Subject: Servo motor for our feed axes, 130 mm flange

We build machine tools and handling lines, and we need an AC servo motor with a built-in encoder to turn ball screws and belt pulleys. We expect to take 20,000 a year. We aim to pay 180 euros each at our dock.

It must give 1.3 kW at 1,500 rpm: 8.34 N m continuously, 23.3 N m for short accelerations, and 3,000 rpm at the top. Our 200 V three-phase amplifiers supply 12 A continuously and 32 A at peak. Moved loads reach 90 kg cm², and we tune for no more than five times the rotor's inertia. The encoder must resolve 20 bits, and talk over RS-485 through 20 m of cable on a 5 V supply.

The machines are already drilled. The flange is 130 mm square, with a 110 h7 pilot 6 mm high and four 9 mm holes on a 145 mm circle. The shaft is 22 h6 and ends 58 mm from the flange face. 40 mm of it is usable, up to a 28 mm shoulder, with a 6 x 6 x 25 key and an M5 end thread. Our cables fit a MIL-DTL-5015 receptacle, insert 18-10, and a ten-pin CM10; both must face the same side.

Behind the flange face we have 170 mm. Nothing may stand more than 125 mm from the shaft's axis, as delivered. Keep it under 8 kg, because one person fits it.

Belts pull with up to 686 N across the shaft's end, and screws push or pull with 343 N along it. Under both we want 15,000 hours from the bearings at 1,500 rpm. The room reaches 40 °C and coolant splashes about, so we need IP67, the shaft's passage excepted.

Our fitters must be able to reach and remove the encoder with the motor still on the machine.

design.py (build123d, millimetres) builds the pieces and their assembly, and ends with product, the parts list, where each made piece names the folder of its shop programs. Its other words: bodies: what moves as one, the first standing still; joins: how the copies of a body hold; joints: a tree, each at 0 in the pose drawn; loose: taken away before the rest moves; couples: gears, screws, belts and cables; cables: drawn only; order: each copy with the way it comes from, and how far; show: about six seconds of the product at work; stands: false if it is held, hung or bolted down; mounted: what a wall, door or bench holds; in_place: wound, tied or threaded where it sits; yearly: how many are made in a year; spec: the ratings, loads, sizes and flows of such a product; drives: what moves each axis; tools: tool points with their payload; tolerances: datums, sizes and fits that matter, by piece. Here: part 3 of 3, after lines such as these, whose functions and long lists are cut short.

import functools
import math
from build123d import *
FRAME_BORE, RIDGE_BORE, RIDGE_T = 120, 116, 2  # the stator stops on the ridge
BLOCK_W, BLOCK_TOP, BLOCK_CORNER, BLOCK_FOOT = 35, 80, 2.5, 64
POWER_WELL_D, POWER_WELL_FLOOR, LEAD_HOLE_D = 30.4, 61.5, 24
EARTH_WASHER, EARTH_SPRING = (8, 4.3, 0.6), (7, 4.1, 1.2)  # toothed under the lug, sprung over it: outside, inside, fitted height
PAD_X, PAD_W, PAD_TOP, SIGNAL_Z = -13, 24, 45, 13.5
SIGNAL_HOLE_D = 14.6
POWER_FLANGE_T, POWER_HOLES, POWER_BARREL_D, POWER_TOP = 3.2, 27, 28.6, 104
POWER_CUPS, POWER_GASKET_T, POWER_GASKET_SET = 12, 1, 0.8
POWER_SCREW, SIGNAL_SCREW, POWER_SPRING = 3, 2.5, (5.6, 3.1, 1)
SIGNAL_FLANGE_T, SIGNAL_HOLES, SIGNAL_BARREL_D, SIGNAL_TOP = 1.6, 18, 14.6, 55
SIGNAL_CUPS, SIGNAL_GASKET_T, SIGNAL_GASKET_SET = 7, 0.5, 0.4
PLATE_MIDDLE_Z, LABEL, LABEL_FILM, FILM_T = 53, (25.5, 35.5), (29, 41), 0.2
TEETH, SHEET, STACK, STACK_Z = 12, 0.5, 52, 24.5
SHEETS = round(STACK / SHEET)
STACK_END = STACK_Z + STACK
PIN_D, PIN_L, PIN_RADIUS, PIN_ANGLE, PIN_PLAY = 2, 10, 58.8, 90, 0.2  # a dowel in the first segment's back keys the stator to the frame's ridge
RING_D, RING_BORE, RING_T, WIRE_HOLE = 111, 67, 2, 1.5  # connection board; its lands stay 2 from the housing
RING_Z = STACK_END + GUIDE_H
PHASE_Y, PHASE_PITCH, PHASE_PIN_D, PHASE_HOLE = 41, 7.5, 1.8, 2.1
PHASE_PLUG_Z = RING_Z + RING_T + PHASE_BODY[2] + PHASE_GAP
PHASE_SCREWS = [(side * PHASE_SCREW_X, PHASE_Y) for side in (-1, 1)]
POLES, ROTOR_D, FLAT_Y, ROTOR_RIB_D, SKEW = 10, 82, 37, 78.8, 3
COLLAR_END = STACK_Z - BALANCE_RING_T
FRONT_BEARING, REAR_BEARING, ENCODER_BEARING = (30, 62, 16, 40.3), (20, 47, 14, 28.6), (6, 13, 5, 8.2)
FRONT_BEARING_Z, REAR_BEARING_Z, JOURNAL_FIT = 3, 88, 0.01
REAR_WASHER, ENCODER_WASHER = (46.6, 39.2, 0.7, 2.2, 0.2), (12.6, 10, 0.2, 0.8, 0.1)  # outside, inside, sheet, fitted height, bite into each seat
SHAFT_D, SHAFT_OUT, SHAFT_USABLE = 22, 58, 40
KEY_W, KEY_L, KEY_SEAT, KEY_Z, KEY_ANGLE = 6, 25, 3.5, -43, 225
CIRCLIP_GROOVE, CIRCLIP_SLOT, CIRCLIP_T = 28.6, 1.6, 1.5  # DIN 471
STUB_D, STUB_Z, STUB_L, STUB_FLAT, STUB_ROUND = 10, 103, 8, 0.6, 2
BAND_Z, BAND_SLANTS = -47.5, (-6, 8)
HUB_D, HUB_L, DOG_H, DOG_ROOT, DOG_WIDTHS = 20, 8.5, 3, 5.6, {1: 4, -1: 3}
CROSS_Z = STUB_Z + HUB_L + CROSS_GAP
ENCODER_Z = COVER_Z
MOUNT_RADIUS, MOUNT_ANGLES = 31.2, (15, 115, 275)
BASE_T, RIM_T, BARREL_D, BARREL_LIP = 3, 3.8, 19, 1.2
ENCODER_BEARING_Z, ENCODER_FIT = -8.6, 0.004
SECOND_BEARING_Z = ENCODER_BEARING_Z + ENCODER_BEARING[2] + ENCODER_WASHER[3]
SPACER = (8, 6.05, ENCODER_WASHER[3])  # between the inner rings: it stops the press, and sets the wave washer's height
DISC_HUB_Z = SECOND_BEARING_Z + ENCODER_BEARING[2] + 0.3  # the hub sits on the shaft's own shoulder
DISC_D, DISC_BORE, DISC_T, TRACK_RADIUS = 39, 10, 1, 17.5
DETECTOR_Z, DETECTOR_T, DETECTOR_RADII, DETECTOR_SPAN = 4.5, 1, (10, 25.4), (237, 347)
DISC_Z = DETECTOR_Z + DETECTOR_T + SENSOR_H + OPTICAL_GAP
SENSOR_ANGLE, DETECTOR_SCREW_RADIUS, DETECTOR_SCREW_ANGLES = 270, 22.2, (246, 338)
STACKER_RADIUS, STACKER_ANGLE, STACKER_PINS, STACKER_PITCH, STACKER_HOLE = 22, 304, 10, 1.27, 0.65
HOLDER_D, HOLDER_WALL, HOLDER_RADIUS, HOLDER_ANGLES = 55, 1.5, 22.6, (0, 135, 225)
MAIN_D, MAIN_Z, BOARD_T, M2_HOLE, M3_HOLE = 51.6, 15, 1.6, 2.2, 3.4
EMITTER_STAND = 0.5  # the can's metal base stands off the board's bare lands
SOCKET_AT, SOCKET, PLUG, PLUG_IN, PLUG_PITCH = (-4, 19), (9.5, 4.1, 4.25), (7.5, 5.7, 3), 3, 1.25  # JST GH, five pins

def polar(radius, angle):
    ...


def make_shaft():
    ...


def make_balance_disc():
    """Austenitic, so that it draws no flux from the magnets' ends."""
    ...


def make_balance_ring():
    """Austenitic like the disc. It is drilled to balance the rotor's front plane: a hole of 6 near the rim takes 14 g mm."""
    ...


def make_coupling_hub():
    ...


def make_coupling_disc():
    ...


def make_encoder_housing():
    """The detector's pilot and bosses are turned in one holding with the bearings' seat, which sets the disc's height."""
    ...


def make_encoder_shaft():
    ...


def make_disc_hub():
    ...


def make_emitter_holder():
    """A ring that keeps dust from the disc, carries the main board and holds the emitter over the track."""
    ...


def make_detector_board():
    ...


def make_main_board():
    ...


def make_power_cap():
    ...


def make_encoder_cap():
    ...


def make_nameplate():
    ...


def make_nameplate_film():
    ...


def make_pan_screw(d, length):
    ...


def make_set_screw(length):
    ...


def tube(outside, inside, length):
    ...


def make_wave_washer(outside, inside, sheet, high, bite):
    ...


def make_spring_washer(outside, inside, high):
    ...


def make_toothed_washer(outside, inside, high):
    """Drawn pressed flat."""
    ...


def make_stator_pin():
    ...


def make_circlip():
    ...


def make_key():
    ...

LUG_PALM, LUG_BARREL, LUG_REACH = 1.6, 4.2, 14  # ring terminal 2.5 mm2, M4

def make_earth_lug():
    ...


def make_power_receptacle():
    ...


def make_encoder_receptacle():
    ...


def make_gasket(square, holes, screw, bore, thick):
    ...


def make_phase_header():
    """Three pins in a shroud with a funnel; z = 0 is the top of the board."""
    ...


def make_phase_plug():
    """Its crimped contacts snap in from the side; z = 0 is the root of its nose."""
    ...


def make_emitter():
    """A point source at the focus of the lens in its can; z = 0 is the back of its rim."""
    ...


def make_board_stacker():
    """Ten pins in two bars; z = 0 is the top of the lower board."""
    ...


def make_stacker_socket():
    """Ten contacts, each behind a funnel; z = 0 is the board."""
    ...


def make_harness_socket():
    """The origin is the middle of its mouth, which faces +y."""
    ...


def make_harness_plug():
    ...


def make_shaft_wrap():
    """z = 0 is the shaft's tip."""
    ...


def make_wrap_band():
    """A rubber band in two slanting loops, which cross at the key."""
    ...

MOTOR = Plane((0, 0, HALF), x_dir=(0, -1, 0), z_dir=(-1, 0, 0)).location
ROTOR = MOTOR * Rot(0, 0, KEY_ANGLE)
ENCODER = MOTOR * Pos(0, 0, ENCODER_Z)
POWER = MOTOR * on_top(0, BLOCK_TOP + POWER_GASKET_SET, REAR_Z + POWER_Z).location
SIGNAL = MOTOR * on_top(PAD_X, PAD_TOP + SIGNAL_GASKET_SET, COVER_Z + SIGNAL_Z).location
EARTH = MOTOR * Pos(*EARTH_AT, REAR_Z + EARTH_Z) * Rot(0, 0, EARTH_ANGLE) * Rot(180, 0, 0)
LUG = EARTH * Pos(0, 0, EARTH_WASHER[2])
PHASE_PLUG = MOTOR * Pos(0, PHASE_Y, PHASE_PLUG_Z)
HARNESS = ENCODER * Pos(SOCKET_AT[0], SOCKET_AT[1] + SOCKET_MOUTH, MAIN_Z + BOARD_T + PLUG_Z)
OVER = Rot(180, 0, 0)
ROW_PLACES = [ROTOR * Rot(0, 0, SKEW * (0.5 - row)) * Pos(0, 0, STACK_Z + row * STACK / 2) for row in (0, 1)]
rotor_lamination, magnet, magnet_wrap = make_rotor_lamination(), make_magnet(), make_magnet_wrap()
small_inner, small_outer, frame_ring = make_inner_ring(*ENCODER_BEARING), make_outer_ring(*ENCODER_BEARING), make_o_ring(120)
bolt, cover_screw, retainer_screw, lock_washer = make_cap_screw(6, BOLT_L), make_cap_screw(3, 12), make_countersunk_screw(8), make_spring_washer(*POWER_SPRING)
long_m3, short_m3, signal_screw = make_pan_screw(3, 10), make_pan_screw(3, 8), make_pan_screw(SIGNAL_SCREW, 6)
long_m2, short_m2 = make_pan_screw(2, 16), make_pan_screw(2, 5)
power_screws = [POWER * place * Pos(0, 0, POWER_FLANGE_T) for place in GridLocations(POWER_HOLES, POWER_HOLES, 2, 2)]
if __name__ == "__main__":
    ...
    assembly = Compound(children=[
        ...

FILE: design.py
        MOTOR * Pos(*polar(PIN_RADIUS, PIN_ANGLE), STACK_Z - RIDGE_T + 0.2) * make_stator_pin(),  # Stator pin-1
        MOTOR * Pos(0, PHASE_Y, RING_Z + RING_T) * make_phase_header(),  # Phase header-1
        PHASE_PLUG * make_phase_plug(),  # Phase plug-1
        *[MOTOR * Pos(x, y, PHASE_PLUG_Z) * OVER * short_m3 for x, y in PHASE_SCREWS],  # Plug screw, thread lock
        ROTOR * make_shaft(),  # Shaft-1
        *[ROTOR * Pos(0, 0, STACK_Z + SHEET * k) * rotor_lamination for k in range(SHEETS // 2)],  # Rotor lamination
        *[ROTOR * Pos(0, 0, STACK_Z + SHEET * (k + 1)) * OVER * rotor_lamination for k in range(SHEETS // 2, SHEETS)],  # Rotor lamination
        *[row * Rot(0, 0, 360 / POLES * k) * Pos(FLAT_Y, 0, 0) * magnet for row in ROW_PLACES for k in range(POLES)],  # Magnet
        *[row * magnet_wrap for row in ROW_PLACES],  # Magnet wrap
        ROTOR * Pos(0, 0, COLLAR_END) * make_balance_ring(),  # Balance ring-1
        ROTOR * Pos(0, 0, STACK_END) * make_balance_disc(),  # Balance disc-1
        ROTOR * Pos(0, 0, FRONT_BEARING_Z - CIRCLIP_T) * make_circlip(),  # Shaft circlip-1
        ROTOR * Pos(SHAFT_D / 2 - KEY_SEAT, 0, KEY_Z) * Rot(0, 90, 0) * make_key(),  # Shaft key-1
        ROTOR * Pos(0, 0, STUB_Z) * make_coupling_hub(),  # Coupling hub-1
        ROTOR * Pos(STUB_D / 2 - STUB_FLAT + 5, 0, STUB_Z + HUB_L / 2) * Rot(0, 90, 0) * make_set_screw(5),  # Hub set screw, thread lock-1
        ROTOR * Pos(0, 0, CROSS_Z) * make_coupling_disc(),  # Coupling disc-1
        ROTOR * Pos(0, 0, ENCODER_Z) * make_encoder_shaft(),  # Encoder shaft-1
        ENCODER * make_encoder_housing(),  # Encoder housing-1
        *[ENCODER * Pos(0, 0, z) * small_inner for z in (ENCODER_BEARING_Z, SECOND_BEARING_Z)],  # Encoder bearing inner ring
        *[ENCODER * Pos(0, 0, z) * small_outer for z in (ENCODER_BEARING_Z, SECOND_BEARING_Z)],  # Encoder bearing outer ring
        ENCODER * Pos(0, 0, ENCODER_BEARING_Z + ENCODER_BEARING[2]) * make_wave_washer(*ENCODER_WASHER),  # Encoder wave washer-1
        ENCODER * Pos(0, 0, ENCODER_BEARING_Z + ENCODER_BEARING[2]) * tube(*SPACER),  # Encoder spacer-1
        ENCODER * Pos(0, 0, DISC_HUB_Z) * make_disc_hub(),  # Disc hub-1
        ENCODER * Pos(0, 0, DISC_Z) * tube(DISC_D, DISC_BORE, DISC_T),  # Code disc-1
        ENCODER * Pos(0, 0, DETECTOR_Z) * make_detector_board(),  # Detector board-1
        *[ENCODER * Pos(*polar(DETECTOR_SCREW_RADIUS, a), DETECTOR_Z + DETECTOR_T) * short_m2 for a in DETECTOR_SCREW_ANGLES],  # Detector screw, thread lock
        ENCODER * Rot(0, 0, STACKER_ANGLE) * Pos(STACKER_RADIUS, 0, DETECTOR_Z + DETECTOR_T) * make_board_stacker(),  # Board stacker-1
        ENCODER * Rot(0, 0, STACKER_ANGLE) * Pos(STACKER_RADIUS, 0, MAIN_Z) * OVER * make_stacker_socket(),  # Stacker socket-1
        ENCODER * Pos(0, 0, BASE_T) * make_emitter_holder(),  # Emitter holder-1
        ENCODER * Rot(0, 0, SENSOR_ANGLE) * Pos(TRACK_RADIUS, 0, MAIN_Z - EMITTER_STAND) * OVER * make_emitter(),  # Emitter-1
        ENCODER * Pos(0, 0, MAIN_Z) * make_main_board(),  # Main board-1
        HARNESS * make_harness_socket(),  # Harness socket-1
        HARNESS * Pos(0, -PLUG_IN, 0) * make_harness_plug(),  # Harness plug-1
        *[ENCODER * Pos(*polar(HOLDER_RADIUS, a), MAIN_Z + BOARD_T) * long_m2 for a in HOLDER_ANGLES],  # Holder screw, thread lock
        *[ENCODER * Pos(*polar(MOUNT_RADIUS, a), RIM_T) * long_m3 for a in MOUNT_ANGLES],  # Mount screw, thread lock
        EARTH * make_toothed_washer(*EARTH_WASHER),  # Earth toothed washer-1
        LUG * make_earth_lug(),  # Earth lug-1
        LUG * Pos(0, 0, LUG_PALM) * make_spring_washer(*EARTH_SPRING),  # Earth spring washer-1
        LUG * Pos(0, 0, LUG_PALM + EARTH_SPRING[2]) * make_pan_screw(4, 10),  # Earth screw-1
        POWER * Pos(0, 0, -POWER_GASKET_SET / 2) * make_gasket(BLOCK_W, POWER_HOLES, POWER_SCREW, POWER_WELL_D, POWER_GASKET_T),  # Power gasket-1
        POWER * make_power_receptacle(),  # Power receptacle-1
        *[place * lock_washer for place in power_screws],  # Power screw washer
        *[place * Pos(0, 0, POWER_SPRING[2]) * long_m3 for place in power_screws],  # Power screw
        POWER * Pos(0, 0, POWER_FLANGE_T) * make_power_cap(),  # Power cap-1
        SIGNAL * Pos(0, 0, -SIGNAL_GASKET_SET / 2) * make_gasket(PAD_W, SIGNAL_HOLES, SIGNAL_SCREW, SIGNAL_HOLE_D, SIGNAL_GASKET_T),  # Encoder gasket-1
        SIGNAL * make_encoder_receptacle(),  # Encoder receptacle-1
        *[SIGNAL * place * Pos(0, 0, SIGNAL_FLANGE_T) * signal_screw for place in GridLocations(SIGNAL_HOLES, SIGNAL_HOLES, 2, 2)],  # Receptacle screw, thread lock
        SIGNAL * Pos(0, 0, SIGNAL_FLANGE_T) * make_encoder_cap(),  # Encoder cap-1
        MOTOR * Pos(0, 0, PLATE_MIDDLE_Z) * make_nameplate(),  # Nameplate-1
        MOTOR * Pos(0, 0, PLATE_MIDDLE_Z) * make_nameplate_film(),  # Nameplate film-1
        ROTOR * Pos(0, 0, -SHAFT_OUT) * make_shaft_wrap(),  # Shaft wrap-1
        ROTOR * Pos(0, 0, BAND_Z) * make_wrap_band(),  # Wrap band-1
    ])
